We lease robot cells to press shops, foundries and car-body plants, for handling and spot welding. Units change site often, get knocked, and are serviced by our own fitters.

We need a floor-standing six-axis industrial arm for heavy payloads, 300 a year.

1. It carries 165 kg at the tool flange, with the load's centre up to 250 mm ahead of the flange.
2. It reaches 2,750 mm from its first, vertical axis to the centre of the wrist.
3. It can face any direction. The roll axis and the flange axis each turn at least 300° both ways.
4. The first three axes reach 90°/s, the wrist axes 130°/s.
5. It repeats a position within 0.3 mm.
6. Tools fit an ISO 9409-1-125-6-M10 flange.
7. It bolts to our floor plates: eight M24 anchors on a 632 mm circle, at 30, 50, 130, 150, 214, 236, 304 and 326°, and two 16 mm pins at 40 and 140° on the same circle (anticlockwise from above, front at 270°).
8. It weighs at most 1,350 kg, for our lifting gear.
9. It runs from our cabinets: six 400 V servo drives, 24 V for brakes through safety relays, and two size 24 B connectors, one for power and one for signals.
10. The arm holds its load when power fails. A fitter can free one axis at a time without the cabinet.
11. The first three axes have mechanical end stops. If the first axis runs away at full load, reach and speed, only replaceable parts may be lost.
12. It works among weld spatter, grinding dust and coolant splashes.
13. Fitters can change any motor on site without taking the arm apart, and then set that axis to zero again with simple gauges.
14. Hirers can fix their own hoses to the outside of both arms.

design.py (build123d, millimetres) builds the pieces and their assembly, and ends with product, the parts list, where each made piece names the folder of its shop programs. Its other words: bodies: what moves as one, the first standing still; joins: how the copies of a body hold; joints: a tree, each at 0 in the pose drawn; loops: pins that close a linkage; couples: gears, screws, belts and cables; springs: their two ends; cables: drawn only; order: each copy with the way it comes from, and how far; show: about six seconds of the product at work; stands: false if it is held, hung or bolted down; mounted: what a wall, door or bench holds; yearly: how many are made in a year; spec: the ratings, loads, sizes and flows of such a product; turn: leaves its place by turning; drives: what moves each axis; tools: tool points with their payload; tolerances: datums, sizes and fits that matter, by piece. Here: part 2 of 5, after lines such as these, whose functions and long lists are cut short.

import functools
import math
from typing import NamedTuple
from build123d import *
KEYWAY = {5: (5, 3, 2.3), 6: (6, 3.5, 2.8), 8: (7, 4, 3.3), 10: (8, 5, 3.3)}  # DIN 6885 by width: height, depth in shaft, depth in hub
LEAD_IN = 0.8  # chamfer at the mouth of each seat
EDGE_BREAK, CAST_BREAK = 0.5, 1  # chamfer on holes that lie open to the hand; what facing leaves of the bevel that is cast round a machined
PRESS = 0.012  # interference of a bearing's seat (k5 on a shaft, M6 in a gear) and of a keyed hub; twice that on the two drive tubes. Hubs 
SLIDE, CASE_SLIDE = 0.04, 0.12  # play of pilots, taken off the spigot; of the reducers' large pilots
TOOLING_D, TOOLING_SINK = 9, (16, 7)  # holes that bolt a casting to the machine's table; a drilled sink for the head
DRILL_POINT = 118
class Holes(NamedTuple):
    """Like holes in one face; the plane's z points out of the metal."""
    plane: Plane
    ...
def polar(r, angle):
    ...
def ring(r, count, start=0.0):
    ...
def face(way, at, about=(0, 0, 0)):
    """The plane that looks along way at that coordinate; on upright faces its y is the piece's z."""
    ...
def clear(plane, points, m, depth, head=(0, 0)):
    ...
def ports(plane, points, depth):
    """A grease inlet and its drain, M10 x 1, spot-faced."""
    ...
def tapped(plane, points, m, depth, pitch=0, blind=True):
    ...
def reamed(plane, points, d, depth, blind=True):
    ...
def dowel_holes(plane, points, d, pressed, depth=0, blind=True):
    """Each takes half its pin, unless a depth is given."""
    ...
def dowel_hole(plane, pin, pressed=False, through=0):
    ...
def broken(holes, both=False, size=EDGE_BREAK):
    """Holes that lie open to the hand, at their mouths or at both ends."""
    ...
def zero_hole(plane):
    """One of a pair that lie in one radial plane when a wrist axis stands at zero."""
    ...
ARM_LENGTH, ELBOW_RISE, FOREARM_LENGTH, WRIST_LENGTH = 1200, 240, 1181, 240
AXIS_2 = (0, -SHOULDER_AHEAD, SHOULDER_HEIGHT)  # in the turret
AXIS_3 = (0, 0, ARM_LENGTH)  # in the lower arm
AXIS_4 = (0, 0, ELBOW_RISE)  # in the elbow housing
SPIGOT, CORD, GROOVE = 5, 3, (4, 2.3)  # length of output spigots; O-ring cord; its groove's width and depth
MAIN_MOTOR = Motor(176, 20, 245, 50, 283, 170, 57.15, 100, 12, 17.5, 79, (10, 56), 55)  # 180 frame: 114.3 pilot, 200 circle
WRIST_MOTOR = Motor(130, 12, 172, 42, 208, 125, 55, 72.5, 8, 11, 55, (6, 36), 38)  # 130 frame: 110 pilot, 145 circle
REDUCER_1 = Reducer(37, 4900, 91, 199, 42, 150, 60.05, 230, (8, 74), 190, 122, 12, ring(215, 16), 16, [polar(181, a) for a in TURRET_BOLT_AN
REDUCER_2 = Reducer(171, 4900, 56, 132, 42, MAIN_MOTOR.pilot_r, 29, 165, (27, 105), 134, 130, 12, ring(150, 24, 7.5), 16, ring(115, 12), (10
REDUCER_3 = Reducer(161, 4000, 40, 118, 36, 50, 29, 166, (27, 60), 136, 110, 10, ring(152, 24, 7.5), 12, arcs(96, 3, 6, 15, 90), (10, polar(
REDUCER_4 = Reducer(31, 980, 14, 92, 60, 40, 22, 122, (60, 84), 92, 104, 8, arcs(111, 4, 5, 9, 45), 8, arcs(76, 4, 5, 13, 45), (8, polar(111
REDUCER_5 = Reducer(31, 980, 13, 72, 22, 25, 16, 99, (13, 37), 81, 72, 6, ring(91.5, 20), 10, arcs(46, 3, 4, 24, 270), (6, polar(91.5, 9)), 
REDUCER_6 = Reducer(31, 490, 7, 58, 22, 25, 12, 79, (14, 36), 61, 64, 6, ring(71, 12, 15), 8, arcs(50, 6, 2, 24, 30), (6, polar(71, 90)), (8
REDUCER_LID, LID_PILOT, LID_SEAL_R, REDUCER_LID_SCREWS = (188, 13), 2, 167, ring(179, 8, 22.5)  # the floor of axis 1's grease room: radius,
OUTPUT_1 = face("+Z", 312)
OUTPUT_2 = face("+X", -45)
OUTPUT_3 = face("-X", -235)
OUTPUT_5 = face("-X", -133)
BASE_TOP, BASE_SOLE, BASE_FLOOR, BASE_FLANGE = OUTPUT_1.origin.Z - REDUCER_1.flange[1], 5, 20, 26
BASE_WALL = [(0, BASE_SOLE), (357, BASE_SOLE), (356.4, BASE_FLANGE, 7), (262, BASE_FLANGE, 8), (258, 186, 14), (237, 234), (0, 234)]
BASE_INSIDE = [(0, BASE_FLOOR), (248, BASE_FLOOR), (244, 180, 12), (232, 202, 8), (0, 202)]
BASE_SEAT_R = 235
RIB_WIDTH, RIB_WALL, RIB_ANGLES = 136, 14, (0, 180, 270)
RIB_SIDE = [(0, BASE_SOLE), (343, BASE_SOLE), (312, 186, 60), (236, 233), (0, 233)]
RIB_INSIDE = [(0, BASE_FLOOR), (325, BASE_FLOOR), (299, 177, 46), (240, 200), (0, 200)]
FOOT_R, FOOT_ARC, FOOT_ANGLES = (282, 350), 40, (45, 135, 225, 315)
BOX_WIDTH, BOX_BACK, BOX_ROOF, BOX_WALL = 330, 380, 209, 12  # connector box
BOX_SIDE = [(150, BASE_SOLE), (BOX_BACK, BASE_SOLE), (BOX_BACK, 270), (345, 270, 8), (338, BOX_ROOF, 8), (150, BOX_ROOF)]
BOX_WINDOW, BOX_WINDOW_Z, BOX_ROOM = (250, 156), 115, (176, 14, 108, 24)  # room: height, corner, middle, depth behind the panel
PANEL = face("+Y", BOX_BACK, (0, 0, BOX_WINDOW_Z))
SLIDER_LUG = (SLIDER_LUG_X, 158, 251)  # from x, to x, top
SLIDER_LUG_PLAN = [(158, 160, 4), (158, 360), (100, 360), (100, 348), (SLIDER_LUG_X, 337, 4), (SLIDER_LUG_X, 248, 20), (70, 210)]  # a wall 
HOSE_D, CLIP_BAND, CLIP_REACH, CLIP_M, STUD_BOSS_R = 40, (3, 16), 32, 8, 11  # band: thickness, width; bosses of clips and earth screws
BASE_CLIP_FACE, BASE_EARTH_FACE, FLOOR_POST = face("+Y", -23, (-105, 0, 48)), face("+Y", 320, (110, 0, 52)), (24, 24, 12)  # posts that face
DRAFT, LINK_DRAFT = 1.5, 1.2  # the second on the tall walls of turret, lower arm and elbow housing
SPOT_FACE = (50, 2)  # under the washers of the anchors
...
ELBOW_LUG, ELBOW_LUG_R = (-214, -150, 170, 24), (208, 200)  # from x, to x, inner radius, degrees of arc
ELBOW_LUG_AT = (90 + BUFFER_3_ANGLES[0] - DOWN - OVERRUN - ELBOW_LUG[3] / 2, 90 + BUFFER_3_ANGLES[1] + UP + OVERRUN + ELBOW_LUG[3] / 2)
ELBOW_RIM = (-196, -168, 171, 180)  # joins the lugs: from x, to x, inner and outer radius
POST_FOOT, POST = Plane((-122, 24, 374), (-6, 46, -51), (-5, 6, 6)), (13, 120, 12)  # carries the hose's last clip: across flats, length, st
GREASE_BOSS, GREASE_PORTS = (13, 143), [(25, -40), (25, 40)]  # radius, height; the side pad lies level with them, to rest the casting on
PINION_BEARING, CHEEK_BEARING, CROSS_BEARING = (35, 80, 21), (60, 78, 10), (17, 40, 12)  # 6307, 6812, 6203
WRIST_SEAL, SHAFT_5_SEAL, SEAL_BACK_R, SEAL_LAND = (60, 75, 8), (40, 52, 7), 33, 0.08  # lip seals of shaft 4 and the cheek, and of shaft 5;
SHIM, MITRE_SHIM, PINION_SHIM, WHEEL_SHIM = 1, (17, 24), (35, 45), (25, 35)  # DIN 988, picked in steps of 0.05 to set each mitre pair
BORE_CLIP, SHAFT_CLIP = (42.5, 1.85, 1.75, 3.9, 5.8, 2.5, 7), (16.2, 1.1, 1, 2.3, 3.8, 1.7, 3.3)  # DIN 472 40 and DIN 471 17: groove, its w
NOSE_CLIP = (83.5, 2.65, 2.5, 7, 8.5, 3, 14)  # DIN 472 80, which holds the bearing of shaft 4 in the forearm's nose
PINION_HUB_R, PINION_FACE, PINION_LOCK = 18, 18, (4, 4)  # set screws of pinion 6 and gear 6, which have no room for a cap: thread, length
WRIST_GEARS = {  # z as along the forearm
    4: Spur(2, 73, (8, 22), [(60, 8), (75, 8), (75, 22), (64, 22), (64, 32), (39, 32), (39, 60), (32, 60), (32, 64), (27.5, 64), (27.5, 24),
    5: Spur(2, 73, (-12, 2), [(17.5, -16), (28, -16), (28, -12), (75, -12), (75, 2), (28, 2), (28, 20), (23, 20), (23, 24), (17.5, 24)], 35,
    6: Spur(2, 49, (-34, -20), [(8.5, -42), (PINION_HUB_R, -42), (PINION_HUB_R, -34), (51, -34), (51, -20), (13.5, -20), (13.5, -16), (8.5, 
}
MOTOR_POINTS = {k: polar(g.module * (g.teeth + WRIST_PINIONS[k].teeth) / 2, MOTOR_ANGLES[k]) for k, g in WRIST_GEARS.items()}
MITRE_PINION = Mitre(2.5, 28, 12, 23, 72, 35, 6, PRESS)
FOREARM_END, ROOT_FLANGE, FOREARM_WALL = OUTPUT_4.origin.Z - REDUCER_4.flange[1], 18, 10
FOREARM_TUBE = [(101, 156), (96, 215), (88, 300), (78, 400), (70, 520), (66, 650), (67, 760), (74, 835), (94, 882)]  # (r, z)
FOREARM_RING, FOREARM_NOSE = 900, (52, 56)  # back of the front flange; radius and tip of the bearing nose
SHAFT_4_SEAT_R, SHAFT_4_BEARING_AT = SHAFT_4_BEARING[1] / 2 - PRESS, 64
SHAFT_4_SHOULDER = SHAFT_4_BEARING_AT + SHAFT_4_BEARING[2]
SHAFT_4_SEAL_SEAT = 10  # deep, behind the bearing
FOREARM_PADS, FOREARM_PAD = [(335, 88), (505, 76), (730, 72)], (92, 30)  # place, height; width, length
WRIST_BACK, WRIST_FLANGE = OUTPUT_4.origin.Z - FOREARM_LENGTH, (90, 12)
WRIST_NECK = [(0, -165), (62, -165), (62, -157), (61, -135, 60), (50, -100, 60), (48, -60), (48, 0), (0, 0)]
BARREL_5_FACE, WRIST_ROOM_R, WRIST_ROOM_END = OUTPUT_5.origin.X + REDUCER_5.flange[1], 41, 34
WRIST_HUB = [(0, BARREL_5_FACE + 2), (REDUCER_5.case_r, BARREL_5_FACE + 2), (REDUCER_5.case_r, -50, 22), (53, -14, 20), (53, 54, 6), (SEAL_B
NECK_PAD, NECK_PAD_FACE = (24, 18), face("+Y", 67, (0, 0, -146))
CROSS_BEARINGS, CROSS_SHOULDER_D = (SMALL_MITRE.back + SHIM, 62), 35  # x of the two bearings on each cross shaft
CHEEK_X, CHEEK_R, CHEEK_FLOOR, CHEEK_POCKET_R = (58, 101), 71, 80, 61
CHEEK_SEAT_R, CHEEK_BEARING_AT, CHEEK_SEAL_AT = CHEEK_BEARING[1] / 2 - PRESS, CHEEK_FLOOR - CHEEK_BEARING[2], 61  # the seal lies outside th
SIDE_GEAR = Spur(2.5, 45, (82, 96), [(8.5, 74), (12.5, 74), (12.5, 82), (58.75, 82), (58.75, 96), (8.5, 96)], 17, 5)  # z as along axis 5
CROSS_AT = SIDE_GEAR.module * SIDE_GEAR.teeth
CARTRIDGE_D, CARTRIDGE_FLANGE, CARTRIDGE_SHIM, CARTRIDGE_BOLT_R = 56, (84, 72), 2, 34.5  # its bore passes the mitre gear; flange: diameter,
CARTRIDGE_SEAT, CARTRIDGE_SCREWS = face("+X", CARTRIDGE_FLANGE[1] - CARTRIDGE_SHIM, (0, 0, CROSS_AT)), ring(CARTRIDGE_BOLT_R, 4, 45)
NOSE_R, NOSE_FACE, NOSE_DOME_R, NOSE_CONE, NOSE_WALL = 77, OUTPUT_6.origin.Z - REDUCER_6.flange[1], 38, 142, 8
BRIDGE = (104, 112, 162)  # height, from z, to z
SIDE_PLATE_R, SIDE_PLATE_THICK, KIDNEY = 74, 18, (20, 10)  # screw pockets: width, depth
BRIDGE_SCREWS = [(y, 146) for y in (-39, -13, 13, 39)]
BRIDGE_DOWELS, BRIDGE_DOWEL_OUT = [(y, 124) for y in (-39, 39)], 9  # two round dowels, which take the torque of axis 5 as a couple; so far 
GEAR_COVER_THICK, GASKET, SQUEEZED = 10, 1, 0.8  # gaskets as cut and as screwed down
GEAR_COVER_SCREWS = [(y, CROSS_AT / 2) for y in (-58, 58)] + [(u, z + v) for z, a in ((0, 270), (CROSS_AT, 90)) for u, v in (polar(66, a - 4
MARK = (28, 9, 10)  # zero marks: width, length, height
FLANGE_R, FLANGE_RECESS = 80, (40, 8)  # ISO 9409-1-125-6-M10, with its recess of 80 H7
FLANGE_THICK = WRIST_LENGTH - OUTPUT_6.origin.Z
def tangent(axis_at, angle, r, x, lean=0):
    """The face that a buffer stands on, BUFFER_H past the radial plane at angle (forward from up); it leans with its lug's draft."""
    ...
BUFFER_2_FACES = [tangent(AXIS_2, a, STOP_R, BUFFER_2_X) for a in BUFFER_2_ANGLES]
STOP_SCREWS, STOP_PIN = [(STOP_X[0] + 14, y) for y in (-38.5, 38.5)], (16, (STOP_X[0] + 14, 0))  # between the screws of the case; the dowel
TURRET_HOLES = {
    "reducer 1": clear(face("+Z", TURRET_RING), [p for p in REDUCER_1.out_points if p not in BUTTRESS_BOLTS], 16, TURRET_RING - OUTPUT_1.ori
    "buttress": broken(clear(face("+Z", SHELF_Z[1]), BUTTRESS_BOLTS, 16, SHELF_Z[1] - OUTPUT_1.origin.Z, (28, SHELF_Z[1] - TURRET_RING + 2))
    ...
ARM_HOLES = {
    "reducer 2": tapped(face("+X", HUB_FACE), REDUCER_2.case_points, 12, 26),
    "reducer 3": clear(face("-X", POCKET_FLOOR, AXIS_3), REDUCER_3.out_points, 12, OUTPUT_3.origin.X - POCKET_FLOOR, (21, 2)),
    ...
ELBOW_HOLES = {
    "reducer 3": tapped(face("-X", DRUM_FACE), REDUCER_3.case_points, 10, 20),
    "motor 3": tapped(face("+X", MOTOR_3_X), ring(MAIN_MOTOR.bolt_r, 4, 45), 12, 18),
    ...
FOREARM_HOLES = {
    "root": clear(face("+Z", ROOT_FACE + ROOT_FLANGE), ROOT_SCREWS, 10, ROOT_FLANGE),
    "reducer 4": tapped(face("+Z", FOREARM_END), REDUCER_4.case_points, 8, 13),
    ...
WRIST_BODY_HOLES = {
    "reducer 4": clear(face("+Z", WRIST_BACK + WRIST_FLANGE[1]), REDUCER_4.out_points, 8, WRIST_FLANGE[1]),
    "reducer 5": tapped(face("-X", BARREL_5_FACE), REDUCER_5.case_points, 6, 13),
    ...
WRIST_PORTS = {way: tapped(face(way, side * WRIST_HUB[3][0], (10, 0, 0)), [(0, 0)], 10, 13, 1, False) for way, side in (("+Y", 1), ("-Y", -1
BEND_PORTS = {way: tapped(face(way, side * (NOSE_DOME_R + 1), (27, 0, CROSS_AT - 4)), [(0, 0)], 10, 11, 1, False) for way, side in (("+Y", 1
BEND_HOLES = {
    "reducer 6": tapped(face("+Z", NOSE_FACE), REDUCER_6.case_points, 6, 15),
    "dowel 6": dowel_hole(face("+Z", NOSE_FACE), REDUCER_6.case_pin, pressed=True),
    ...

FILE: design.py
CARTRIDGE_HOLES = {"screws": clear(face("+Z", CHEEK_FLOOR), CARTRIDGE_SCREWS, 4, CHEEK_FLOOR - CARTRIDGE_FLANGE[1], (8, 4.5))}
SIDE_PLATE_HOLES = {
    "reducer 5": clear(OUTPUT_5.offset(SIDE_PLATE_THICK - KIDNEY[1]), REDUCER_5.out_points, REDUCER_5.out_m, SIDE_PLATE_THICK - KIDNEY[1]),
    "bridge": clear(OUTPUT_5.offset(SIDE_PLATE_THICK), BRIDGE_SCREWS, 10, SIDE_PLATE_THICK, (17.5, 10)),
    "dowel 5": dowel_hole(face("+X", OUTPUT_5.origin.X), REDUCER_5.out_pin, pressed=True),
    "bridge dowels": dowel_holes(face("+X", OUTPUT_5.origin.X), BRIDGE_DOWELS, 10, False, BRIDGE_DOWEL_OUT + 1),
    "zero": zero_hole(face("-Y", -SIDE_PLATE_R, (OUTPUT_5.origin.X - SIDE_PLATE_THICK / 2, 0, 0))),
}
SIDE_GEAR_HOLES = [tapped(face("+Z", SIDE_GEAR.face[1]), ring(30, 2, 90), 6, SIDE_GEAR.face[1] - SIDE_GEAR.face[0], blind=False),  # for a puller; the others pass the cartridge's screws
                   Holes(face("+Z", SIDE_GEAR.face[1]), ring(CARTRIDGE_BOLT_R, 4, 54), 10, SIDE_GEAR.face[1] - SIDE_GEAR.face[0])]
GEAR_HOLES = {axis: [tapped(face("-Z", z), ring(r, 2, 90), 6, web, blind=False)] for axis, r, z, web in ((4, 50, 24, 8), (5, 50, -12, 14), (6, 30, -34, 14))}  # for a puller
GEAR_6_LOCK = tapped(face("+X", PINION_HUB_R, (0, 0, -38)), [(0, 0)], PINION_LOCK[0], PINION_HUB_R - WRIST_GEARS[6].bore / 2 - 1, blind=False)
GEAR_HOLES[6].append(GEAR_6_LOCK)
PINION_6_LOCKS = [tapped(face(way, PINION_HUB_R, (0, 0, 17.5)), [(0, 0)], PINION_LOCK[0], depth, blind=False) for way, depth in (("+X", 6), ("+Y", 8))]  # one over the key, one square to it
GEAR_COVER_HOLES = {"screws": clear(face("+X", CHEEK_X[1] + SQUEEZED + GEAR_COVER_THICK), GEAR_COVER_SCREWS, 4, GEAR_COVER_THICK, (8, 5)),
                    "grease": ports(face("+X", CHEEK_X[1] + SQUEEZED + GEAR_COVER_THICK), [(y, CROSS_AT - 20) for y in (-28, 28)], GEAR_COVER_THICK)}
FLANGE_HOLES = {
    "reducer 6": clear(face("+Z", FLANGE_THICK), REDUCER_6.out_points, 8, FLANGE_THICK, (14, 10)),
    "tool": tapped(face("+Z", FLANGE_THICK), ring(62.5, 6), 10, FLANGE_THICK, blind=False),
    "pins": reamed(face("+Z", FLANGE_THICK), ring(62.5, 2, 90), 10, 12),
    "dowel": dowel_hole(face("+Z", FLANGE_THICK), REDUCER_6.out_pin, pressed=True, through=FLANGE_THICK),
    "zero": zero_hole(face("-Y", -FLANGE_R, (0, 0, FLANGE_THICK / 2))),
}
BARREL_HOLES = {
    "cover": tapped(face("+Z", BARREL_MOUTH), COVER_SCREWS, 10, 22),
    "vents": broken(Holes(face("-Z", BARREL_OUTSIDE[0][1]), ring(110, 4, 45), TOOLING_D, 12)),
    "jacks": broken(tapped(face("-Z", BARREL_OUTSIDE[0][1]), ring(110, 2), 12, 12, blind=False)),  # two screws here push the eye out to its pin
    "lifting": broken(Holes(face("+X", LIFT_LUG_THICK / 2), [(LIFT_HOLE[1], LIFT_LUG_AT)], LIFT_HOLE[0], LIFT_LUG_THICK), True),
}
BARREL_COVER_HOLES = {"screws": broken(clear(face("+Z", COVER_THICK), COVER_SCREWS, 10, COVER_THICK, (17.5, 11)))}
EYE_HOLES = {"cover": tapped(face("-X", -EYE_WIDTH / 2), EYE_SCREWS, 5, 12)}
EYE_COVER_HOLES = {"screws": clear(face("+Z", EYE_COVER[1]), EYE_SCREWS, 5, EYE_COVER[1], (9.5, 5))}
YOKE_HOLES = {
    "foot": tapped(face("-Z", YOKE_BAR[1]), [(x, -y) for x, y in YOKE_SCREWS], 16, 28),
    "dowels": dowel_holes(face("-Z", YOKE_BAR[1]), [(x, -y) for x, y in YOKE_DOWELS], 10, True),
    **{f"pin {way}": Holes(face(way, x), [(0, 0)], TRUNNION_BEARING[0], YOKE_ARM[1] - YOKE_ARM[0], reamed=True) for way, x in (("+X", YOKE_ARM[1]), ("-X", -YOKE_ARM[1]))},
    **{f"cap {way}": tapped(face(way, x), TRUNNION_SCREWS, 6, 14) for way, x in (("+X", YOKE_ARM[1]), ("-X", -YOKE_ARM[1]))},
}
TRUNNION_HOLES = {"screws": clear(face("+Z", TRUNNION_CAP[1]), TRUNNION_SCREWS, 6, TRUNNION_CAP[1], (11, 6))}
TUBE_HOLES = {"screws": clear(face("+Z", TUBE_FLANGE[1]), TUBE_SCREWS, 6, TUBE_FLANGE[1])}
CENTRE_GEAR_HOLES = {"screws": clear(face("+Z", CENTRE_GEAR_WEB), CENTRE_GEAR_SCREWS, 8, CENTRE_GEAR_WEB)}
STOP_HOLES = {"screws": clear(face("+Z", STOP_TIP), STOP_SCREWS, 12, 56, (20, 16)), "dowel": dowel_hole(face("+Z", STOP_TIP), STOP_PIN, through=STOP_TIP - REDUCER_2.case_r + 1)}
REDUCER_LID_HOLES = {"screws": clear(Plane.XY, REDUCER_LID_SCREWS, 6, REDUCER_LID[1])}
FINGER_HOLES = {"screws": clear(face("+Z", FINGER_THICK), FINGER_SCREWS, 12, FINGER_THICK)}


# ---------------------------------------------------------------- features
ADD, CUT, KEEP = Mode.ADD, Mode.SUBTRACT, Mode.INTERSECT
UPWARD = (Align.CENTER, Align.CENTER, Align.MIN)


def outline(points):
    """A closed outline; a third number rounds that corner."""
    area = sum(a[0] * b[1] - b[0] * a[1] for a, b in zip(points, points[1:] + points[:1]))
    with BuildSketch() as sketch:
        Polygon(*[p[:2] for p in (points if area > 0 else points[::-1])], align=None)
        for x, y, *radius in points:
            if radius:
                fillet(sketch.vertices().sort_by_distance((x, y, 0))[0], radius[0])
    return sketch.sketch


def rounded(width, height, radius, at=(0, 0)):
    return outline([(at[0] + sx * width / 2, at[1] + sy * height / 2, radius) for sx, sy in ((-1, -1), (1, -1), (1, 1), (-1, 1))])


def slot(width, a, b):
    """A round-ended slot between two centres."""
    with BuildSketch() as sketch:
        SlotCenterPoint(((a[0] + b[0]) / 2, (a[1] + b[1]) / 2), b, width)
    return sketch.sketch


def sector(r0, r1, a0, a1):
    with BuildSketch() as sketch:
        with BuildLine():
            inner, outer = (CenterArc((0, 0), r, a0, a1 - a0) for r in (r0, r1))
            Line(inner @ 0, outer @ 0)
            Line(inner @ 1, outer @ 1)
        make_face()
    return sketch.sketch


def prism(sketch, plane, z0, z1, mode=ADD, taper=0):
    return extrude(plane.offset(z0) * sketch, z1 - z0, dir=plane.z_dir, taper=taper, mode=mode)


def drafted(sketch, plane, z0, z1, parting, mode=ADD, angle=LINK_DRAFT):
    """A prism that has the sketch's size at the parting, and narrows away from it."""
    middle, halves = plane.offset(parting), []
    for side, height in ((1, z1 - parting), (-1, parting - z0)):
        if height:
            with BuildPart() as half:
                extrude(middle * sketch, height, dir=side * plane.z_dir)
                draft(half.faces().filter_by(middle, reverse=True), Plane(middle.origin, z_dir=side * plane.z_dir), angle)
            halves.append(half.part)
    add(halves, mode=mode)


def turn(profile, plane=Plane.XY, mode=ADD):
    """Revolves (r, z) points, or a sketch of them, about the plane's z."""
    sketch = outline(profile) if isinstance(profile, list) else profile
    return revolve(plane.location * (Plane.XZ * sketch), Axis(plane.origin, plane.z_dir), mode=mode)


def disc(plane, r, z0, z1, mode=ADD, points=((0, 0),)):
    with Locations(plane.offset(min(z0, z1))), Locations(*points):
        Cylinder(r, abs(z1 - z0), align=UPWARD, mode=mode)


def block(xs, ys, zs, mode=ADD, plane=Plane.XY):
    with Locations(plane), Locations(tuple(min(v) for v in (xs, ys, zs))):
        Box(*(max(v) - min(v) for v in (xs, ys, zs)), align=Align.MIN, mode=mode)


def blend(casting, r=5, above=-math.inf):
    """Rounds the corners where the last feature meets the casting."""
    fillet([e for e in casting.edges(Select.NEW) if e.center().Z > above], r)


def rim(r, z, stock, way=1):
    """The bevelled rim of a machined face that looks along that way of z: (r, z) on the flank, then on the face."""
    return [(r, z - way * CAST_BREAK), (r - CAST_BREAK - stock, z + way * stock)]


def seat(plane, r, depth):
    """A machined bore with its lead-in."""
    turn([(0, 0), (r + LEAD_IN, 0), (r, -LEAD_IN), (r, -depth), (0, -depth)], plane, CUT)


def groove(plane, r):
    """An O-ring's groove in a face."""
    turn([(r - GROOVE[0] / 2, 0), (r + GROOVE[0] / 2, 0), (r + GROOVE[0] / 2, -GROOVE[1]), (r - GROOVE[0] / 2, -GROOVE[1])], plane, CUT)


def tap_drill(holes):
    return round(holes.d - holes.pitch + 0.01, 1)


def drilled_depth(holes):
    """Blind threads are drilled three pitches deeper."""
    return holes.depth + holes.blind * 3 * holes.pitch


def drill(*patterns):
    tools = []
    for holes in patterns:
        r, (head_d, head_depth) = holes.d / 2, holes.head
        cone = (head_d / 2 - r) / math.tan(math.radians(DRILL_POINT / 2)) * (holes.head == TOOLING_SINK)
        (near, far), wide = holes.broken, head_d / 2 or r
        mouth = [(0, 0), (wide + near, 0)] + [(wide, -near)] * bool(near) + [(wide, -head_depth), (r, -head_depth - cone)] * bool(head_d)
        if holes.head == SPOT_FACE:
            mouth[-1:] = [(r + near, -head_depth), (r, -head_depth - near)]
        pilot = tap_drill(holes) / 2
        end = [(pilot, -holes.depth), (pilot, -drilled_depth(holes))] if holes.blind and holes.pitch else []
        tool = turn(mouth + [(r, far - holes.depth)] * bool(far) + [(r + far, -holes.depth)] + end + [(0, -drilled_depth(holes) if end else -holes.depth)], mode=Mode.PRIVATE)
        tools += [holes.plane.location * Pos(point) * tool for point in holes.points]
    if tools:
        add(tools, mode=CUT)


def shaft_keyway(r, key, at):
    """A closed keyway on +x, DIN 6885."""
    width, length = key
    prism(slot(width, (0, at - (length - width) / 2), (0, at + (length - width) / 2)), face("+X", 0), r - KEYWAY[width][1], r + 2, CUT)


def hub_keyway(bore, width, z0, z1):
    block((0, bore / 2 + KEYWAY[width][2]), (-width / 2, width / 2), (z0, z1), CUT)


def fitted_key(r, key, at):
    """The key that a bought shaft comes with."""
    width, length = key
    prism(slot(width, (0, at - (length - width) / 2), (0, at + (length - width) / 2)), face("+X", 0), r / 2, r - KEYWAY[width][1] + KEYWAY[width][0])


def chamfered(profile, size=LEAD_IN):
    """A turned profile with its outside corners broken."""
    area = sum(a[0] * b[1] - b[0] * a[1] for a, b in zip(profile, profile[1:] + profile[:1]))
    out = []
    for a, b, c in zip(profile[-1:] + profile[:-1], profile, profile[1:] + profile[:1]):
        u, v = Vector(a[:2]) - Vector(b[:2]), Vector(c[:2]) - Vector(b[:2])
        if len(b) == 2 and b[0] > 0 and u.cross(v).Z * area < 0 and abs(u.dot(v)) < 1e-6 and min(u.length, v.length) > 2 * size:
            out += [tuple(Vector(b) + w.normalized() * size)[:2] for w in (u, v)]
        else:
            out.append(b)
    return out


ACROSS = face("+X", 0)  # sketches on it are (y, z), and grow along x
FRONT = face("-Y", 0)  # sketches on it are (x, z), and grow along -y


# ---------------------------------------------------------------- base
def base_room():
    with BuildPart() as room:
        turn(BASE_INSIDE)
        for angle in RIB_ANGLES:
            with BuildPart(mode=Mode.PRIVATE) as rib:
                turn(RIB_INSIDE)
                prism(rounded(400, RIB_WIDTH - 2 * RIB_WALL, 5, (300, 0)), Plane.XY, 0, BASE_TOP, KEEP, DRAFT)
            add(rib.part.rotate(Axis.Z, angle))
        width, height = BOX_WINDOW
        prism(rounded(width, height, 14), PANEL, -200, 10)
        prism(rounded(BOX_WIDTH - 2 * BOX_WALL - 12, *BOX_ROOM[:2], (0, BOX_ROOM[2] - BOX_WINDOW_Z)), PANEL, -200, -BOX_ROOM[3])
    return room.part

def base_casting(stock=0):
    with BuildPart() as base:
        turn(BASE_WALL)
        for angle in RIB_ANGLES:
            with BuildPart(mode=Mode.PRIVATE) as rib:
                turn(RIB_SIDE)
                prism(rounded(400, RIB_WIDTH, 5, (300, 0)), Plane.XY, 0, BASE_TOP, KEEP, DRAFT)
                fillet([e for e in rib.edges() if abs(e.center().Y) > RIB_WIDTH / 3 and e.center().X > BASE_SEAT_R and e.center().Z > BASE_FLANGE], 6)
            add(rib.part.rotate(Axis.Z, angle))
            blend(base, above=BASE_SOLE + 1)
        with BuildPart() as box:
            prism(outline([(y + stock * (y == BOX_BACK), *rest) for y, *rest in BOX_SIDE]), ACROSS, -BOX_WIDTH / 2, BOX_WIDTH / 2)
            prism(rounded(BOX_WIDTH, 2 * BOX_BACK, 12, (0, BOX_BACK / 4)), Plane.XY, 0, 300, KEEP, DRAFT)
            chamfer(box.faces().sort_by(Axis.Y)[-1].edges(), CAST_BREAK + stock)
        blend(base, above=BASE_SOLE + 1)
        with BuildPart():
            for side in (-1, 1):
                drafted(outline([(side * x, *rest) for x, *rest in SLIDER_LUG_PLAN]), Plane.XY, BOX_ROOF - 4, SLIDER_LUG[2], BOX_ROOF - 4, angle=DRAFT)
            turn([(0, 200), (BASE_SEAT_R - 6, 200), (BASE_SEAT_R + 12, 260), (0, 260)], mode=CUT)
        for angle in FOOT_ANGLES:
            prism(sector(*FOOT_R, angle - FOOT_ARC / 2, angle + FOOT_ARC / 2), face("-Z", BASE_SOLE), 0, BASE_SOLE + stock, taper=DRAFT)
        add(base_room(), mode=CUT)
        for post in (BASE_CLIP_FACE, BASE_EARTH_FACE):
            width, depth, over = FLOOR_POST
            prism(rounded(width, depth, 4, (post.origin.X, post.origin.Y - depth / 2)), Plane.XY, BASE_FLOOR - 5, post.origin.Z + over)
        turn([(0, BASE_INSIDE[-1][1]), (BASE_SEAT_R + 1, BASE_INSIDE[-1][1]), *rim(BASE_SEAT_R, BASE_TOP, stock), (0, BASE_TOP + stock)])
        disc(Plane.XY, REDUCER_1.pilot_r - stock, BASE_INSIDE[-1][1] - 1, BASE_TOP + stock, CUT)
    return base.part


def make_base():
    with BuildPart() as base:
        add(base_casting())
        seat(face("+Z", BASE_TOP), REDUCER_1.pilot_r, 40)
        drill(*BASE_HOLES.values())
    return base.part


# ---------------------------------------------------------------- turret
def turret_plan(inset=0):
    """A circle drawn out to the nose by two hollow arcs."""
    x, y, hollow = NOSE
    far, reach = TURRET_R + hollow, math.hypot(x, y)
    angle = math.degrees(math.atan2(-y, x) + math.acos((far**2 + reach**2 - hollow**2) / (2 * far * reach)))
    centre, touch = Vector(polar(far, angle)), Vector(polar(TURRET_R - inset, angle))
    tip = centre + (Vector(x, -y) - centre).normalized() * (hollow + inset)
    with BuildSketch() as plan:
        with BuildLine():
            ThreePointArc(touch, (0, TURRET_R - inset), (-touch.X, touch.Y))
            for s in (-1, 1):
                RadiusArc((s * touch.X, touch.Y), (s * tip.X, tip.Y), -s * (hollow + inset))
            Line((-tip.X, tip.Y), tip)
        make_face()
    return plan.sketch


def buffer_lug(plane, r, lug):
    """The block that a buffer stands on, with the haunch behind it."""
    side, top = lug
    with BuildPart(mode=Mode.PRIVATE) as haunch:
        prism(outline([(*tuple(plane.from_local_coords((out - r, 0, -depth)))[1:], *f) for out, depth, *f in side]), ACROSS, -400, 400)
        prism(outline(top), Plane((0, plane.origin.Y, plane.origin.Z), (1, 0, 0), plane.z_dir.cross(Vector(1, 0, 0))), -200, 200, KEEP)
    return haunch.part


def turret_upright(stock):
    shoulder = face("+X", 0, AXIS_2)
    with BuildSketch() as side:
        add(outline(UPRIGHT_SIDE))
        with Locations(AXIS_2[1:]):
            Circle(UPRIGHT_R)
        fillet(side.vertices().sort_by(Axis.Y)[-2:], UPRIGHT_NECK)
    with BuildPart() as upright:
        drafted(side.sketch, ACROSS, *UPRIGHT_X, UPRIGHT_X[0])
        fillet([e for k in (0, -1) for e in upright.faces().sort_by(Axis.X)[k].edges() if e.bounding_box().max.Z > TURRET_TOP], 5)
        for plane in BUFFER_2_FACES:
            add(buffer_lug(plane, STOP_R, BUFFER_2_LUG))
        turn([(0, UPRIGHT_X[0]), (CASE_ROOM[0] - 16, UPRIGHT_X[0], 20), (CASE_ROOM[0], CASE_ROOM[1], 10), (CASE_ROOM[0] + 1, -110), (0, -110)], shoulder, CUT)
        turn([(0, MOTOR_2_X - MOTOR_PAD), (UPRIGHT_POCKET_R, MOTOR_2_X - MOTOR_PAD, 4), (UPRIGHT_POCKET_R + 2, 60), (0, 60)], shoulder, CUT)
        with BuildPart(mode=CUT) as hollow:
            drafted(outline(UPRIGHT_RECESS), ACROSS, UPRIGHT_WEB, UPRIGHT_X[1], UPRIGHT_X[1])
            fillet(hollow.faces().sort_by(Axis.X)[0].edges(), 10)
        turn([(0, OUTPUT_2.origin.X - stock), *rim(UPRIGHT_PAD_R, OUTPUT_2.origin.X, stock, -1)[::-1], *rim(UPRIGHT_PAD_R, MOTOR_2_X, stock), (0, MOTOR_2_X + stock)], shoulder)
        disc(shoulder, MAIN_MOTOR.pilot_r - stock, -60, 60, CUT)
        prism(rounded(*ZERO_PLATE[:2], 3), ZERO_FACE, -6, 0)
        prism(rounded(*HOSE_PAD, 4), HOSE_PAD_FACE, -22, 0)
    return upright.part


def nose_room(over=0):
    with BuildPart() as room:
        drafted(turret_plan(TURRET_WALL - over), Plane.XY, TURRET_SOLE, TURRET_TOP, TURRET_SOLE)
        prism(offset(outline(NOSE_INSIDE), over, mode=Mode.PRIVATE) if over else outline(NOSE_INSIDE), ACROSS, -400, 400, KEEP)
    return room.part


def turret_casting(stock=0):
    motor_1 = face("+Z", 0, MOTOR_1_AT)
    with BuildPart() as turret:
        # the dish and its hollow nose
        drafted(turret_plan(), Plane.XY, TURRET_SOLE, TURRET_TOP, TURRET_SOLE)
        prism(outline(TURRET_SIDE), ACROSS, -400, 400, KEEP)
        fillet([e for e in turret.edges() if e.center().Z > TURRET_SOLE + 1], TURRET_EDGE)
        for side in (-1, 1):
            drafted(rounded(70, FORK_PAD[1], 4, (side * (FORK_PAD[0] - 35), 0)), Plane.XY, *FORK_PAD[2:], TURRET_PARTING)
        with BuildPart():
            prism(outline(CORBEL), Plane.XY, TURRET_SOLE, SHELF_Z[1])
            prism(outline(CORBEL_SIDE), ACROSS, -400, 400, KEEP)
            prism(outline(SHELF), Plane.XY, *SHELF_Z)
        with BuildPart(mode=CUT) as dish:
            prism(turret_plan(DISH_WALL), Plane.XY, TURRET_FLOOR, TURRET_TOP)
            block((-400, 400), (BULKHEAD, 400), (0, TURRET_TOP), KEEP)
            draft(dish.faces().filter_by(Plane.XY, reverse=True), Plane.XY.offset(TURRET_FLOOR), -LINK_DRAFT)
            fillet([e for e in dish.edges() if e.center().Z < TURRET_TOP - 1], 8)
        # gear room of axis 1, the pedestal of its motor, and the machined pads
        turn(GEAR_DOME)
        blend(turret, 3, TURRET_SOLE + 1)
        drafted(sector(*BUTTRESS_R, *BUTTRESS_ARC), Plane.XY, TURRET_SOLE, SHELF_Z[1], TURRET_SOLE)
        with BuildPart() as pedestal:
            drafted(rounded(PEDESTAL, PEDESTAL, 14), motor_1, TURRET_SOLE, PEDESTAL_TOP + stock, TURRET_SOLE)
            chamfer(pedestal.faces().sort_by(Axis.Z)[-1].edges(), CAST_BREAK + stock)
        drafted(rounded(*FEED_RIB[0], 2, FEED_RIB[1]), Plane.XY, TURRET_FLOOR - 2, FEED_RIB[2], TURRET_FLOOR - 2)
        turn([(0, OUTPUT_1.origin.Z - stock), (TURRET_PAD_R - stock, OUTPUT_1.origin.Z - stock), (TURRET_PAD_R + 8, TURRET_SOLE + 2), (0, TURRET_SOLE + 2)])
        turn([(0, 400), (DOME_PAD_R + 0.5, 400), *rim(DOME_PAD_R, DOME_TOP, stock), (0, DOME_TOP + stock)])
        with BuildPart() as pad:
            prism(rounded(YOKE_FOOT[0], YOKE_FOOT[1] + 8, 6, (TRUNNION[0], TRUNNION[1] + YOKE_FOOT[2])), Plane.XY, SHELF_Z[1] - 2, SHELF_PAD + stock)
            chamfer(pad.faces().sort_by(Axis.Z)[-1].edges(), CAST_BREAK + stock)
        with BuildPart():
            drafted(sector(SKIRT[0], FINGER_LUG_R, *SKIRT_ARC), Plane.XY, FINGER_LUG_Z - stock, TURRET_FLOOR, TURRET_PARTING)
            flank = [(FINGER_LUG[0] / 2 + FINGER_LUG[1] * (z - FINGER_LUG_Z), z) for z in (FINGER_LUG_Z - stock, TURRET_FLOOR)]
            prism(outline(flank + [(-x, z) for x, z in flank[::-1]]), FRONT, 0, 400, KEEP)
        drafted(sector(*SKIRT[:2], *SKIRT_ARC), Plane.XY, SKIRT[2], TURRET_FLOOR - 4, TURRET_PARTING)
        for angle in GUSSET_ANGLES:
            prism(outline(GUSSET), Plane.XZ.rotated((0, 0, angle)), -GUSSET_THICK / 2, GUSSET_THICK / 2)
        disc(TURRET_CLIP, STUD_BOSS_R, -TURRET_CLIP_POST, 0)
        add(turret_upright(stock))
        fillet([e for e in turret.edges(Select.NEW) if e.center().Z > UPRIGHT_SIDE[0][1] and e.center().Y > UPRIGHT_SIDE[0][0] + 20], UPRIGHT_BLEND)
        # the cored rooms
        add(nose_room(), mode=CUT)
        prism(rounded(*NOSE_WINDOW, 28, (0, NOSE_WINDOW_Z)), FRONT, 320, 500, CUT)
        for side in (-1, 1):
            prism(rounded(*BULKHEAD_WINDOW, 24, (side * BULKHEAD_WINDOW_AT[0], BULKHEAD_WINDOW_AT[1])), FRONT, -BULKHEAD - 5, 240, CUT)
        turn([(r - stock * (r > 0), *rest) for r, *rest in GEAR_ROOM[:2]] + [(GEAR_ROOM[1][0] - stock, 324), (GEAR_ROOM[1][0] + 1, 324), (GEAR_ROOM[2][0], *GEAR_ROOM[2][1:]), GEAR_ROOM[3]], mode=CUT)
        turn([(0, PINION_ROOM[1]), (PINION_ROOM[0], PINION_ROOM[1], 8), (PINION_ROOM[0], PINION_ROOM[2], 8), (0, PINION_ROOM[2])], motor_1, CUT)
        disc(motor_1, MAIN_MOTOR.pilot_r - stock, PINION_ROOM[2] - 1, PEDESTAL_TOP + stock, CUT)
        disc(Plane.XY, TUBE_R - stock, 390, DOME_TOP + stock, CUT)
    return turret.part


def make_turret():
    with BuildPart() as turret:
        add(turret_casting())
        seat(face("-Z", OUTPUT_1.origin.Z), REDUCER_1.spigot_r, 10)
        seat(face("+Z", PEDESTAL_TOP, MOTOR_1_AT), MAIN_MOTOR.pilot_r, 10)
        seat(face("+Z", DOME_TOP), TUBE_R, 10)
        seat(face("+X", MOTOR_2_X, AXIS_2), MAIN_MOTOR.pilot_r, 10)
        seat(face("-X", OUTPUT_2.origin.X, AXIS_2), MAIN_MOTOR.pilot_r, 10)
        block((-FINGER_POCKET[0] / 2, FINGER_POCKET[0] / 2), (-FINGER_LUG_R - 10, FINGER_FACE.origin.Y), (FINGER_LUG_Z, FINGER_POCKET[1]), CUT)
        drill(*TURRET_HOLES.values())
    return turret.part


# ---------------------------------------------------------------- lower arm
def arm_side(inset=0):
    """Two hubs joined by hollow arcs."""
    r0, r1, waist = HUB_R - inset, HEAD_R - inset, WAIST - inset
    reach = lambda rho, r: math.sqrt((r - waist) * (2 * rho + r + waist))
    rho = 3000
    for _ in range(40):
        rho *= (ARM_LENGTH / (reach(rho, r0) + reach(rho, r1))) ** 2
    centre = Vector(rho + waist, reach(rho, r0))
    low, high = centre.normalized() * r0, Vector(0, ARM_LENGTH) + (centre - Vector(0, ARM_LENGTH)).normalized() * r1
    with BuildSketch() as side:
        with BuildLine():
            for s in (-1, 1):
                ThreePointArc((s * low.X, low.Y), (s * waist, centre.Y), (s * high.X, high.Y))
            ThreePointArc((-low.X, low.Y), (0, -r0), (low.X, low.Y))
            ThreePointArc((-high.X, high.Y), (0, ARM_LENGTH + r1), (high.X, high.Y))
        make_face()
    return side.sketch


def arm_front(inset=0):
    outer, inner = [(x + inset, z) for x, z in ARM_OUTER], [(x - inset, z) for x, z in ARM_INNER]
    with BuildSketch() as front:
        with BuildLine():
            Spline(outer)
            Spline(inner)
            Line(outer[0], inner[0])
            Line(outer[-1], inner[-1])
        make_face()
    return front.sketch


def arm_blank(inset, edge):
    with BuildPart() as blank:
        drafted(arm_side(inset), ACROSS, -420, -120, ARM_PARTING - inset)
        prism(arm_front(inset), FRONT, -250, 250, KEEP)
        fillet([e for f in blank.faces().filter_by(GeomType.EXTRUSION) for e in f.edges()], edge)
    return blank.part


def teardrop(r, tail_r, drop):
    lean = math.degrees(math.asin((r - tail_r) / drop))
    (x0, y0), (x1, y1) = polar(r, -lean), polar(tail_r, -lean)
    with BuildSketch() as sketch:
        with BuildLine():
            ThreePointArc((x0, y0), (0, r), (-x0, y0))
            ThreePointArc((x1, y1 - drop), (0, -drop - tail_r), (-x1, y1 - drop))
            for s in (-1, 1):
                Line((s * x0, y0), (s * x1, y1 - drop))
        make_face()
    return sketch.sketch


def hood_side():
    """The hood over the hose's way in: a boss that flows into the arm's front."""
    y, z = -CRANK[0], CRANK[1]
    with BuildSketch() as side:
        with BuildLine():
            boss = CenterArc((y, z), BOSS_R, 120, 240)
            TangentArc(boss @ 0, BOSS_BLEND, tangent=-(boss % 0))
            Polyline(BOSS_BLEND, (y + BOSS_R, BOSS_BLEND[1]), boss @ 1)
        make_face()
    return side.sketch


def scoop(profile):
    """Turned about the balancer as it lies when the arm is right back on its stop."""
    trunnion = (Rot(SCOOP_BACK, 0, 0) * Pos(Vector(TRUNNION) - Vector(AXIS_2))).position
    with BuildPart() as room:
        turn(profile, Plane(trunnion, (1, 0, 0), Vector(TRUNNION[0], *CRANK) - trunnion))
    return room.part


def elbow_lugs():
    """The two blocks that the elbow's buffers stand on rise from one foot, so that each backs the other."""
    (inner, outer, thick), middle = BUFFER_3_LUG, face("+X", BUFFER_3_X)
    front, rear = (tangent(AXIS_3, angle, 0, 0) for angle in BUFFER_3_ANGLES)
    corner = lambda seat, r, depth, radius=0: (*tuple(seat.from_local_coords((r, 0, -depth)))[1:], *[radius] * (radius > 0))
    corners = [(inner, thick, 20), (inner, 0, 6), (outer, 0, 6), (outer, thick, 20)]
    with BuildPart() as lugs:
        prism(outline([corner(front, *c) for c in corners] + [corner(rear, *c) for c in corners[::-1]]), ACROSS, ARM_PARTING, BUFFER_3_TOP)
        draft(lugs.faces().filter_by(middle, reverse=True), middle, LINK_DRAFT)
        with BuildPart(mode=CUT) as saddle:
            gap = outline([corner(seat, r, thick - 6) for seat, radii in ((front, (inner - 16, outer + 30)), (rear, (outer + 30, inner - 16))) for r in radii])
            drafted(gap, ACROSS, LUG_SADDLE, BUFFER_3_TOP, BUFFER_3_TOP, angle=8)
            fillet(saddle.faces().sort_by(Axis.X)[0].edges(), LUG_BLEND)
    return lugs.part


def lower_arm_casting(stock=0):
    head, crank = face("+X", 0, AXIS_3), face("+X", 0, (0, *CRANK))
    boss = face("+X", 0, (0, -CRANK[0], CRANK[1]))
    with BuildPart() as arm:
        add(arm_blank(0, ARM_EDGE))
        for y, z, length in ARM_PADS:
            drafted(slot(45, (y - length / 2 + 22, z), (y + length / 2 - 22, z)), ACROSS, *ARM_PAD_X, ARM_PAD_X[1], angle=3)
        drafted(slot(*SIDE_PAD), ACROSS, *SIDE_PAD_X, SIDE_PAD_X[1], angle=3)
        add(elbow_lugs())
        blend(arm, LUG_BLEND)
        with BuildPart(mode=CUT):
            prism(outline(ARM_CUTAWAY), ACROSS, -420, HUB_BACK)
            prism(outline(CUTAWAY_ARCH), FRONT, -250, 250, KEEP)
        add(scoop(SCOOP), mode=CUT)
        with BuildPart(mode=CUT):
            add(arm_blank(ARM_WALL, 8))
            prism(outline([(-420, 0), (HUB_BACK - 1, 0), (HUB_BACK - 1, HUB_R - 12, 10), (-120, HUB_R - 12), (-120, ARM_HOLLOW[0] - 60), (POCKET_FLOOR - 1, ARM_HOLLOW[0]), (POCKET_FLOOR - 1, ARM_HOLLOW[1]),
                           (-420, ARM_HOLLOW[1])]), FRONT, -250, 250, KEEP)
            add(scoop(SCOOP_INSIDE), mode=CUT)
        for z in CLIPS_AT:
            prism(rounded(CLIP_REACH + HOSE_D, 30, 6, (CLIP_REACH / 2, z)), CLIP_FACE, -14, 0)
        disc(CLIP_FACE, STUD_BOSS_R, -14, 0, points=[(0, ARM_EARTH_AT)])
        for z in ARM_SLOTS:
            prism(slot(ARM_SLOT[0], (0, z - (ARM_SLOT[1] - ARM_SLOT[0]) / 2), (0, z + (ARM_SLOT[1] - ARM_SLOT[0]) / 2)), ACROSS, -280, -120, CUT)
        # shoulder hub, front boss and the lobe of the balancer's pin
        with BuildPart() as hood:
            drafted(hood_side(), ACROSS, *BOSS_X, ARM_PARTING)
            fillet([e for e in hood.edges().filter_by(GeomType.CIRCLE) if abs(e.center().X - ARM_PARTING) > 1], 10)
        disc(boss, BOSS_CAP[0], BOSS_X[0] - BOSS_CAP[1], BOSS_X[0] + 1)
        prism(outline(HOOD_ARCH), FRONT, 90, 240, CUT)
        prism(outline(HOOD_ROOM), ACROSS, BOSS_X[0] + ARM_WALL + 4, BOSS_X[1] - ARM_WALL, CUT)
        prism(rounded(MARK[0], MARK[0], 8), face("-Y", -HUB_R, (HUB_FACE - 6 - MARK[0] / 2, 0, 0)), -8, MARK[2] + 2)
        turn([(0, HUB_BACK), (LOBE_R + 1, HUB_BACK, 5), (LOBE_R - 1, LOBE_BACK, 5), (0, LOBE_BACK)], crank)
        disc(crank, LOBE_PAD[0], LOBE_PAD[1] - stock, HUB_BACK + 1)
        disc(crank, PIN_SHANK[0] / 2 - stock - 1, LOBE_PAD[1] - stock, LOBE_PAD[1] + PIN_SHANK[1] - stock, CUT)
        turn([(0, -180), (REDUCER_2.case_r + 0.8, -180), (REDUCER_2.case_r, HUB_FACE + stock), (0, HUB_FACE + stock)], ACROSS)
        turn([(0, HUB_BACK - 2), (HUB_CUP[0] - 16, HUB_BACK - 2), (HUB_CUP[0] - 20, HUB_CUP[1], 10), (0, HUB_CUP[1])], ACROSS, CUT)
        disc(ACROSS, REDUCER_2.pilot_r - stock, HUB_FACE - HUB_SEAT, HUB_FACE + stock, CUT)
        # elbow pocket
        turn([(0, -250), (HEAD_PAD_R + 1, -250), (HEAD_PAD_R, OUTPUT_3.origin.X + stock), (0, OUTPUT_3.origin.X + stock)], head)
        drafted(teardrop(POCKET_R, *POCKET_TAIL), head, ARM_PAD_X[0], POCKET_FLOOR, ARM_PAD_X[0], CUT)
    return arm.part


def make_lower_arm():
    with BuildPart() as arm:
        add(lower_arm_casting())
        seat(face("+X", HUB_FACE), REDUCER_2.pilot_r, HUB_SEAT)
        seat(face("+X", OUTPUT_3.origin.X, AXIS_3), REDUCER_3.spigot_r, SPIGOT + 1)
        seat(face("-X", LOBE_PAD[1], (0, *CRANK)), PIN_SHANK[0] / 2, PIN_SHANK[1])
        drill(*ARM_HOLES.values())
    return arm.part


# ---------------------------------------------------------------- elbow housing
def head_section(at, share, inset=0):
    radii = [HEAD_FRONT_R + (r - HEAD_FRONT_R) * share - inset for r in HEAD_REAR + HEAD_REAR[-2:0:-1]]
    points = [Vector(*polar(r, 270 - 15 * k)) for k, r in enumerate(radii[12:] + radii[:12])]
    return face("-Y", -at, AXIS_4) * Face(Wire([Edge.make_spline(points, periodic=True, parameters=list(range(25)))]))


def neck_section(row, x):
    """The drum swells by its draft toward x = 0, where the mould parts."""
    radii, swell = dict(zip(NECK_ANGLES, NECK[row])), (-DRUM_BACK - abs(x)) * math.tan(math.radians(LINK_DRAFT))
    points = [Vector(*polar(radii.get(a, DRUM_R) + swell - 1, 90 + a)) for a in range(-180, 180, 15)]
    return face("+X", x) * Face(Wire([Edge.make_spline(points, periodic=True, parameters=list(range(25)))]))


def elbow_housing_casting(stock=0):
    fore = face("-Y", 0, AXIS_4)
    with BuildPart() as elbow:
        rows = [neck_section(row, DRUM_BACK + row * NECK_STEP) for row in range(len(NECK))]
        loft(rows)
        loft([rows[-1], neck_section(-1, 0), neck_section(-1, 140)], ruled=True)
        prism(outline(NECK_FRONT), FRONT, -250, 250, KEEP)
        loft([head_section(*section) for section in HEAD_SECTIONS])
        fillet(elbow.edges(Select.NEW).sort_by(Axis.X)[0], NECK_BLEND)
        prism(outline(MOTOR_ROOM), FRONT, -250, HEAD_SECTIONS[0][0], CUT)
        disc(fore, ROOT_R + 2, ROOT_FACE + stock, 250, CUT)
        with BuildPart(mode=CUT):  # pocket of motor 3
            turn([(0, MOTOR_3_X - MOTOR_PAD), (DRUM_POCKET_R, MOTOR_3_X - MOTOR_PAD, 5), (DRUM_POCKET_R + 6, 200), (0, 200)], ACROSS)
            prism(rounded(500, 500, 20, (0, POCKET_ROOF - 250)), ACROSS, -200, 200, KEEP)
        # machined pads
        turn([(0, DRUM_FACE - stock), *rim(REDUCER_3.case_r, DRUM_FACE, stock, -1)[::-1], (REDUCER_3.case_r + 0.5, DRUM_FACE + 10), (0, DRUM_FACE + 10)], ACROSS)
        prism(rounded(MAIN_MOTOR.side - 4, MAIN_MOTOR.side - 4, 12), ACROSS, MOTOR_3_X - 10, MOTOR_3_X + stock)
        turn([(0, HEAD_SECTIONS[-1][0] - 2), (ROOT_R, HEAD_SECTIONS[-1][0] - 2), *rim(ROOT_R, ROOT_FACE, stock), (0, ROOT_FACE + stock)], fore)
        for point in MOTOR_POINTS.values():
            prism(rounded(WRIST_MOTOR.side - 2, WRIST_MOTOR.side - 2, 16, point), fore, MOTOR_FACE - stock, MOTOR_FACE + 10)
        prism(slot(HEAD_PAD[1], *[(s * (HEAD_PAD[0] - HEAD_PAD[1]) / 2, -HEAD_PAD_AT) for s in (-1, 1)]), Plane.XY, ELBOW_RISE + 105, ELBOW_RISE + HEAD_PAD_TOP)
        blend(elbow)
        drafted(slot(HEAD_PAD[1] + 2, *[(-HEAD_PAD_AT, ELBOW_RISE + s * (HEAD_PAD[0] - HEAD_PAD[1]) / 2) for s in (-1, 1)]), ACROSS, 95, GREASE_BOSS[1], 95)
        for y, z in GREASE_PORTS:
            turn([(0, 110), (GREASE_BOSS[0] + 1, 110), GREASE_BOSS, (0, GREASE_BOSS[1])], face("+X", 0, (0, y, ELBOW_RISE + z)))
        disc(POST_FOOT, STUD_BOSS_R, -30, 0)
        # the stop lugs and the rim between them
        x0, x1, inner, arc = ELBOW_LUG
        for outer, angle in zip(ELBOW_LUG_R, ELBOW_LUG_AT):
            with BuildPart() as lug:
                prism(sector(inner, outer, angle - arc / 2, angle + arc / 2), ACROSS, x0 - stock, x1)
                draft(lug.faces().filter_by(ACROSS, reverse=True), face("-X", BUFFER_3_X), LINK_DRAFT)
                chamfer(lug.faces().sort_by(Axis.X)[0].edges(), CAST_BREAK + stock)
        drafted(sector(*ELBOW_RIM[2:], *ELBOW_LUG_AT[::-1]), ACROSS, *ELBOW_RIM[:2], ELBOW_RIM[1])
        # gear room
        with BuildPart(mode=CUT):
            loft([head_section(*section, HEAD_WALL) for section in HEAD_SECTIONS])
            disc(fore, 300, *GEAR_ROOM_4, KEEP)
        prism(outline(NECK_ROOM), FRONT, -NECK_ROOM_Y[1], -NECK_ROOM_Y[0], CUT)
        disc(fore, ROOT_BORE_R - stock, GEAR_ROOM_4[1] - 1, ROOT_FACE + stock, CUT)
        disc(fore, WRIST_MOTOR.pilot_r - stock, MOTOR_FACE - stock, GEAR_ROOM_4[0] + 1, CUT, list(MOTOR_POINTS.values()))
        disc(ACROSS, REDUCER_3.pilot_r - stock, DRUM_FACE - stock, DRUM_FLOOR, CUT)
        disc(ACROSS, MAIN_MOTOR.pilot_r - stock, DRUM_FLOOR - 8, MOTOR_3_X + stock, CUT)
    return elbow.part


def make_elbow_housing():
    with BuildPart() as elbow:
        add(elbow_housing_casting())
        seat(face("-X", DRUM_FACE), REDUCER_3.pilot_r, 10)
        seat(face("+X", MOTOR_3_X), MAIN_MOTOR.pilot_r, 10)
        seat(face("-Y", -ROOT_FACE, AXIS_4), ROOT_BORE_R, 10)
        groove(face("-Y", -ROOT_FACE, AXIS_4), ROOT_SEAL_R)
        for x, y in MOTOR_POINTS.values():
            seat(face("+Y", -MOTOR_FACE, (x, 0, ELBOW_RISE + y)), WRIST_MOTOR.pilot_r, 10)
        drill(*ELBOW_HOLES.values())
    return elbow.part


# ---------------------------------------------------------------- forearm
def forearm_profile(before, inset, after):
    tube = [(r - inset, z) for r, z in FOREARM_TUBE]
    with BuildSketch() as sketch:
        with BuildLine():
            Spline(tube)
            Polyline(tube[-1], *after, *before, tube[0])
        make_face()
    return sketch.sketch

def forearm_room(stock):
    bearing_r, shoulder, pilot = SHAFT_4_SEAT_R, SHAFT_4_SHOULDER, REDUCER_4.pilot_r
    return forearm_profile([(0, 0), (bearing_r - stock, 0), (bearing_r - stock, shoulder - stock), (SEAL_BACK_R, shoulder - stock), (SEAL_BACK_R, shoulder + SHAFT_4_SEAL_SEAT + 4),
                            (bearing_r, shoulder + SHAFT_4_SEAL_SEAT + 11), (bearing_r, ROOT_FACE - 4), (bearing_r + 14, ROOT_FACE + 8), (84, ROOT_FACE + 8)],
                           FOREARM_WALL, [(pilot - 4, FOREARM_END - 23 + stock), (pilot - stock, FOREARM_END - 23 + stock), (pilot - stock, FOREARM_END + 60), (0, FOREARM_END + 60)])


def forearm_casting(stock=0):
    flange, spigot = ROOT_FACE + ROOT_FLANGE + stock, ROOT_BORE_R - SLIDE + stock
    nose_r, tip = FOREARM_NOSE
    with BuildPart() as forearm:
        turn(forearm_profile([(0, tip - stock), (nose_r, tip - stock), (nose_r + 3, ROOT_FACE - 14), (nose_r + 10, ROOT_FACE - 8), (spigot, ROOT_FACE - 8), (spigot, ROOT_FACE - stock),
                              *rim(ROOT_R, ROOT_FACE, stock, -1)[::-1], *rim(ROOT_R, ROOT_FACE + ROOT_FLANGE, stock), (FOREARM_TUBE[0][0] + 1, flange), (FOREARM_TUBE[0][0] + 1, FOREARM_TUBE[0][1] - 1)], 0,
                             [(101, FOREARM_RING - 4), (106, FOREARM_RING), (REDUCER_4.case_r - 2, FOREARM_RING + 2), (REDUCER_4.case_r, FOREARM_RING + 4), *rim(REDUCER_4.case_r, FOREARM_END, stock), (0, FOREARM_END + stock)]))
        for z, top in FOREARM_PADS:
            prism(rounded(FOREARM_PAD[0] + 4, FOREARM_PAD[1] + 4, 8), face("+Y", 0, (0, 0, z)), top - 40, top, taper=3)
            blend(forearm)
        block((-MARK[0] / 2, MARK[0] / 2), (-REDUCER_4.case_r - MARK[2], -REDUCER_4.pilot_r), (FOREARM_END - 3 - 2 * MARK[1], FOREARM_END - 3))
        turn(forearm_room(stock), mode=CUT)
    return forearm.part


def make_forearm():
    with BuildPart() as forearm:
        add(forearm_casting())
        seat(face("+Z", FOREARM_END), REDUCER_4.pilot_r, 10)
        seat(face("-Z", FOREARM_NOSE[1]), SHAFT_4_SEAT_R, 10)
        disc(Plane.XY, NOSE_CLIP[0] / 2, SHAFT_4_BEARING_AT - NOSE_CLIP[1], SHAFT_4_BEARING_AT, CUT)
        seat(face("-Z", SHAFT_4_SHOULDER), WRIST_SEAL[1] / 2, SHAFT_4_SEAL_SEAT)
        drill(*FOREARM_HOLES.values())
    return forearm.part


# ---------------------------------------------------------------- wrist
def circlip_groove(plane):
    """Behind a cross shaft's outer bearing."""
    disc(plane, BORE_CLIP[0] / 2, CROSS_BEARINGS[1] + CROSS_BEARING[2], CROSS_BEARINGS[1] + CROSS_BEARING[2] + BORE_CLIP[1], CUT)


def wrist_body_casting(stock=0):
    flange_r, flange = WRIST_FLANGE
    with BuildPart() as body:
        turn(WRIST_NECK)
        turn(WRIST_HUB, ACROSS)
        blend(body)
        disc(Plane.XY, flange_r, WRIST_BACK - stock, WRIST_BACK + flange + stock)
        disc(ACROSS, REDUCER_5.case_r, BARREL_5_FACE - stock, BARREL_5_FACE + 4)
        disc(ACROSS, SEAL_BACK_R, WRIST_HUB[-1][1] - 2, CHEEK_X[0] - 1)
        disc(ACROSS, (CHEEK_BEARING[0] + PRESS) / 2 + stock, CHEEK_X[0] - 1, CHEEK_FLOOR + stock)
        prism(rounded(*NECK_PAD, 3), NECK_PAD_FACE, -14, 0)
        block((BARREL_5_FACE + 4, BARREL_5_FACE + 4 + 2 * MARK[1]), (-REDUCER_5.case_r - MARK[2], -REDUCER_5.case_r + 5), (-MARK[0] / 2, MARK[0] / 2))
        turn([(0, -100), (REDUCER_5.pilot_r - stock, -100), (REDUCER_5.pilot_r - stock, -60), (REDUCER_5.pilot_r - 3, -60), (WRIST_ROOM_R + 12, -52), (WRIST_ROOM_R, -30), (WRIST_ROOM_R, WRIST_ROOM_END, 6), (0, WRIST_ROOM_END)], ACROSS, CUT)
        disc(Plane.XY, PINION_BEARING[1] / 2 - 2.5, WRIST_BACK - stock, 0, CUT)
    return body.part


def make_wrist_body():
    with BuildPart() as body:
        add(wrist_body_casting())
        seat(face("-Z", WRIST_BACK), PINION_BEARING[1] / 2, -WRIST_BACK - MITRE_PINION.back - SHIM)
        turn([(CHEEK_BEARING[0] / 2 - 1, CHEEK_FLOOR + 1 - LEAD_IN), (CHEEK_BEARING[0] / 2 + 1, CHEEK_FLOOR - 1 - LEAD_IN), (CHEEK_BEARING[0] / 2 + 1, CHEEK_FLOOR + 1 - LEAD_IN)], ACROSS, CUT)
        seat(face("-X", BARREL_5_FACE), REDUCER_5.pilot_r, 10)
        seat(face("+X", CHEEK_FLOOR), CROSS_BEARING[1] / 2, CHEEK_FLOOR - CROSS_BEARINGS[0])
        disc(ACROSS, CROSS_SHOULDER_D / 2, WRIST_ROOM_END - 1, CROSS_BEARINGS[0], CUT)
        circlip_groove(ACROSS)
        drill(*WRIST_BODY_HOLES.values(), *WRIST_PORTS.values())
    return body.part


def cheek_outline():
    return slot(2 * CHEEK_R, (0, 0), (0, CROSS_AT))


def bend_housing_casting(stock=0):
    cross, (height, z0, z1) = face("+X", 0, (0, 0, CROSS_AT)), BRIDGE
    room_r, lean = NOSE_DOME_R - NOSE_WALL, CHEEK_X[0] + CHEEK_R * math.tan(math.radians(DRAFT))  # the cheek's inner side and the bridge have draft from y = 0
    with BuildPart() as bend:
        turn([(0, CROSS_AT - NOSE_DOME_R), (NOSE_DOME_R - 1, CROSS_AT - NOSE_DOME_R, 30), (NOSE_DOME_R + 4, CROSS_AT), (NOSE_R, NOSE_CONE, 12), (NOSE_R, NOSE_FACE + stock), (0, NOSE_FACE + stock)])
        prism(slot(2 * NOSE_DOME_R + 2, (0, 0), (0, 25)), cross, 0, CHEEK_X[0] + 3)
        with BuildPart():
            prism(cheek_outline(), ACROSS, CHEEK_X[0], CHEEK_X[1] + stock)
            prism(outline([(CHEEK_X[0], 0), *[(x, side * (CHEEK_R + 1)) for side, xs in ((-1, (lean, CHEEK_X[1] + 9)), (1, (CHEEK_X[1] + 9, lean))) for x in xs]]), Plane.XY, -200, 400, KEEP)
        with BuildPart():
            prism(outline([(0, z0), (height / 2, z0 + 1, 5), (height / 2, z1 - 1, 5), (0, z1), (-height / 2, z1 - 1, 5), (-height / 2, z0 + 1, 5)]), ACROSS, OUTPUT_5.origin.X - stock, 0)
            prism(outline([(-200, -height), (-32, -height), (-29, 0), (-32, height), (-200, height)]), Plane.XY, z0, z1, KEEP)
        block((-MARK[0] / 2, MARK[0] / 2), (-NOSE_R - MARK[2] + 2, -NOSE_R + 5), (NOSE_FACE - MARK[1], NOSE_FACE - 1))
        disc(Plane.XY, REDUCER_6.case_r + 2, NOSE_FACE + stock, NOSE_FACE + 20, CUT)
        disc(ACROSS, CHEEK_POCKET_R - stock, CHEEK_FLOOR + stock, CHEEK_X[1] + stock, CUT, [(0, 0), (0, CROSS_AT)])
        disc(ACROSS, SEAL_BACK_R - stock, CHEEK_X[0] - 1, CHEEK_X[1], CUT)
        turn([(0, CROSS_AT - room_r), (room_r - 2, CROSS_AT - room_r, 22), (room_r + 4, CROSS_AT + 5), (REDUCER_6.pilot_r - 6, NOSE_CONE + 2), (REDUCER_6.pilot_r - 3, NOSE_CONE + 9), (REDUCER_6.pilot_r - stock, NOSE_CONE + 9),
              (REDUCER_6.pilot_r - stock, NOSE_FACE + stock), (0, NOSE_FACE + stock)], mode=CUT)
        prism(slot(2 * room_r + 1, (0, 0), (0, 40)), cross, 0, WRIST_ROOM_END, CUT)
    return bend.part


def make_bend_housing():
    with BuildPart() as bend:
        add(bend_housing_casting())
        seat(face("+Z", NOSE_FACE), REDUCER_6.pilot_r, 10)
        seat(face("+X", CHEEK_FLOOR), CHEEK_SEAT_R, CHEEK_BEARING[2])
        disc(ACROSS, WRIST_SEAL[1] / 2, CHEEK_SEAL_AT, CHEEK_BEARING_AT, CUT)
        disc(CARTRIDGE_SEAT, CARTRIDGE_FLANGE[0] / 2 + 0.5, 0, CHEEK_FLOOR - CARTRIDGE_SEAT.origin.X, CUT)
        seat(CARTRIDGE_SEAT, CARTRIDGE_D / 2, CARTRIDGE_SEAT.origin.X - WRIST_ROOM_END + 1)
        drill(*BEND_HOLES.values(), *BEND_PORTS.values())
    return bend.part


def side_plate_outline():
    height, _, end = BRIDGE
    with BuildSketch() as plate:
        Circle(SIDE_PLATE_R)
        add(rounded(height, end, 5, (0, end / 2)))
        fillet([v for v in plate.vertices() if abs(math.hypot(v.X, v.Y) - SIDE_PLATE_R) < 0.01 and v.Y > 1], 30)
    return plate.sketch


def kidneys():
    """The three arcs of screws on the output of reducer 5: first, middle and last point of each."""
    points = REDUCER_5.out_points
    return [(a, tuple((Vector(b) + Vector(c)).normalized() * math.hypot(*a))[:2], d) for a, b, c, d in zip(*(points[k::4] for k in range(4)))]
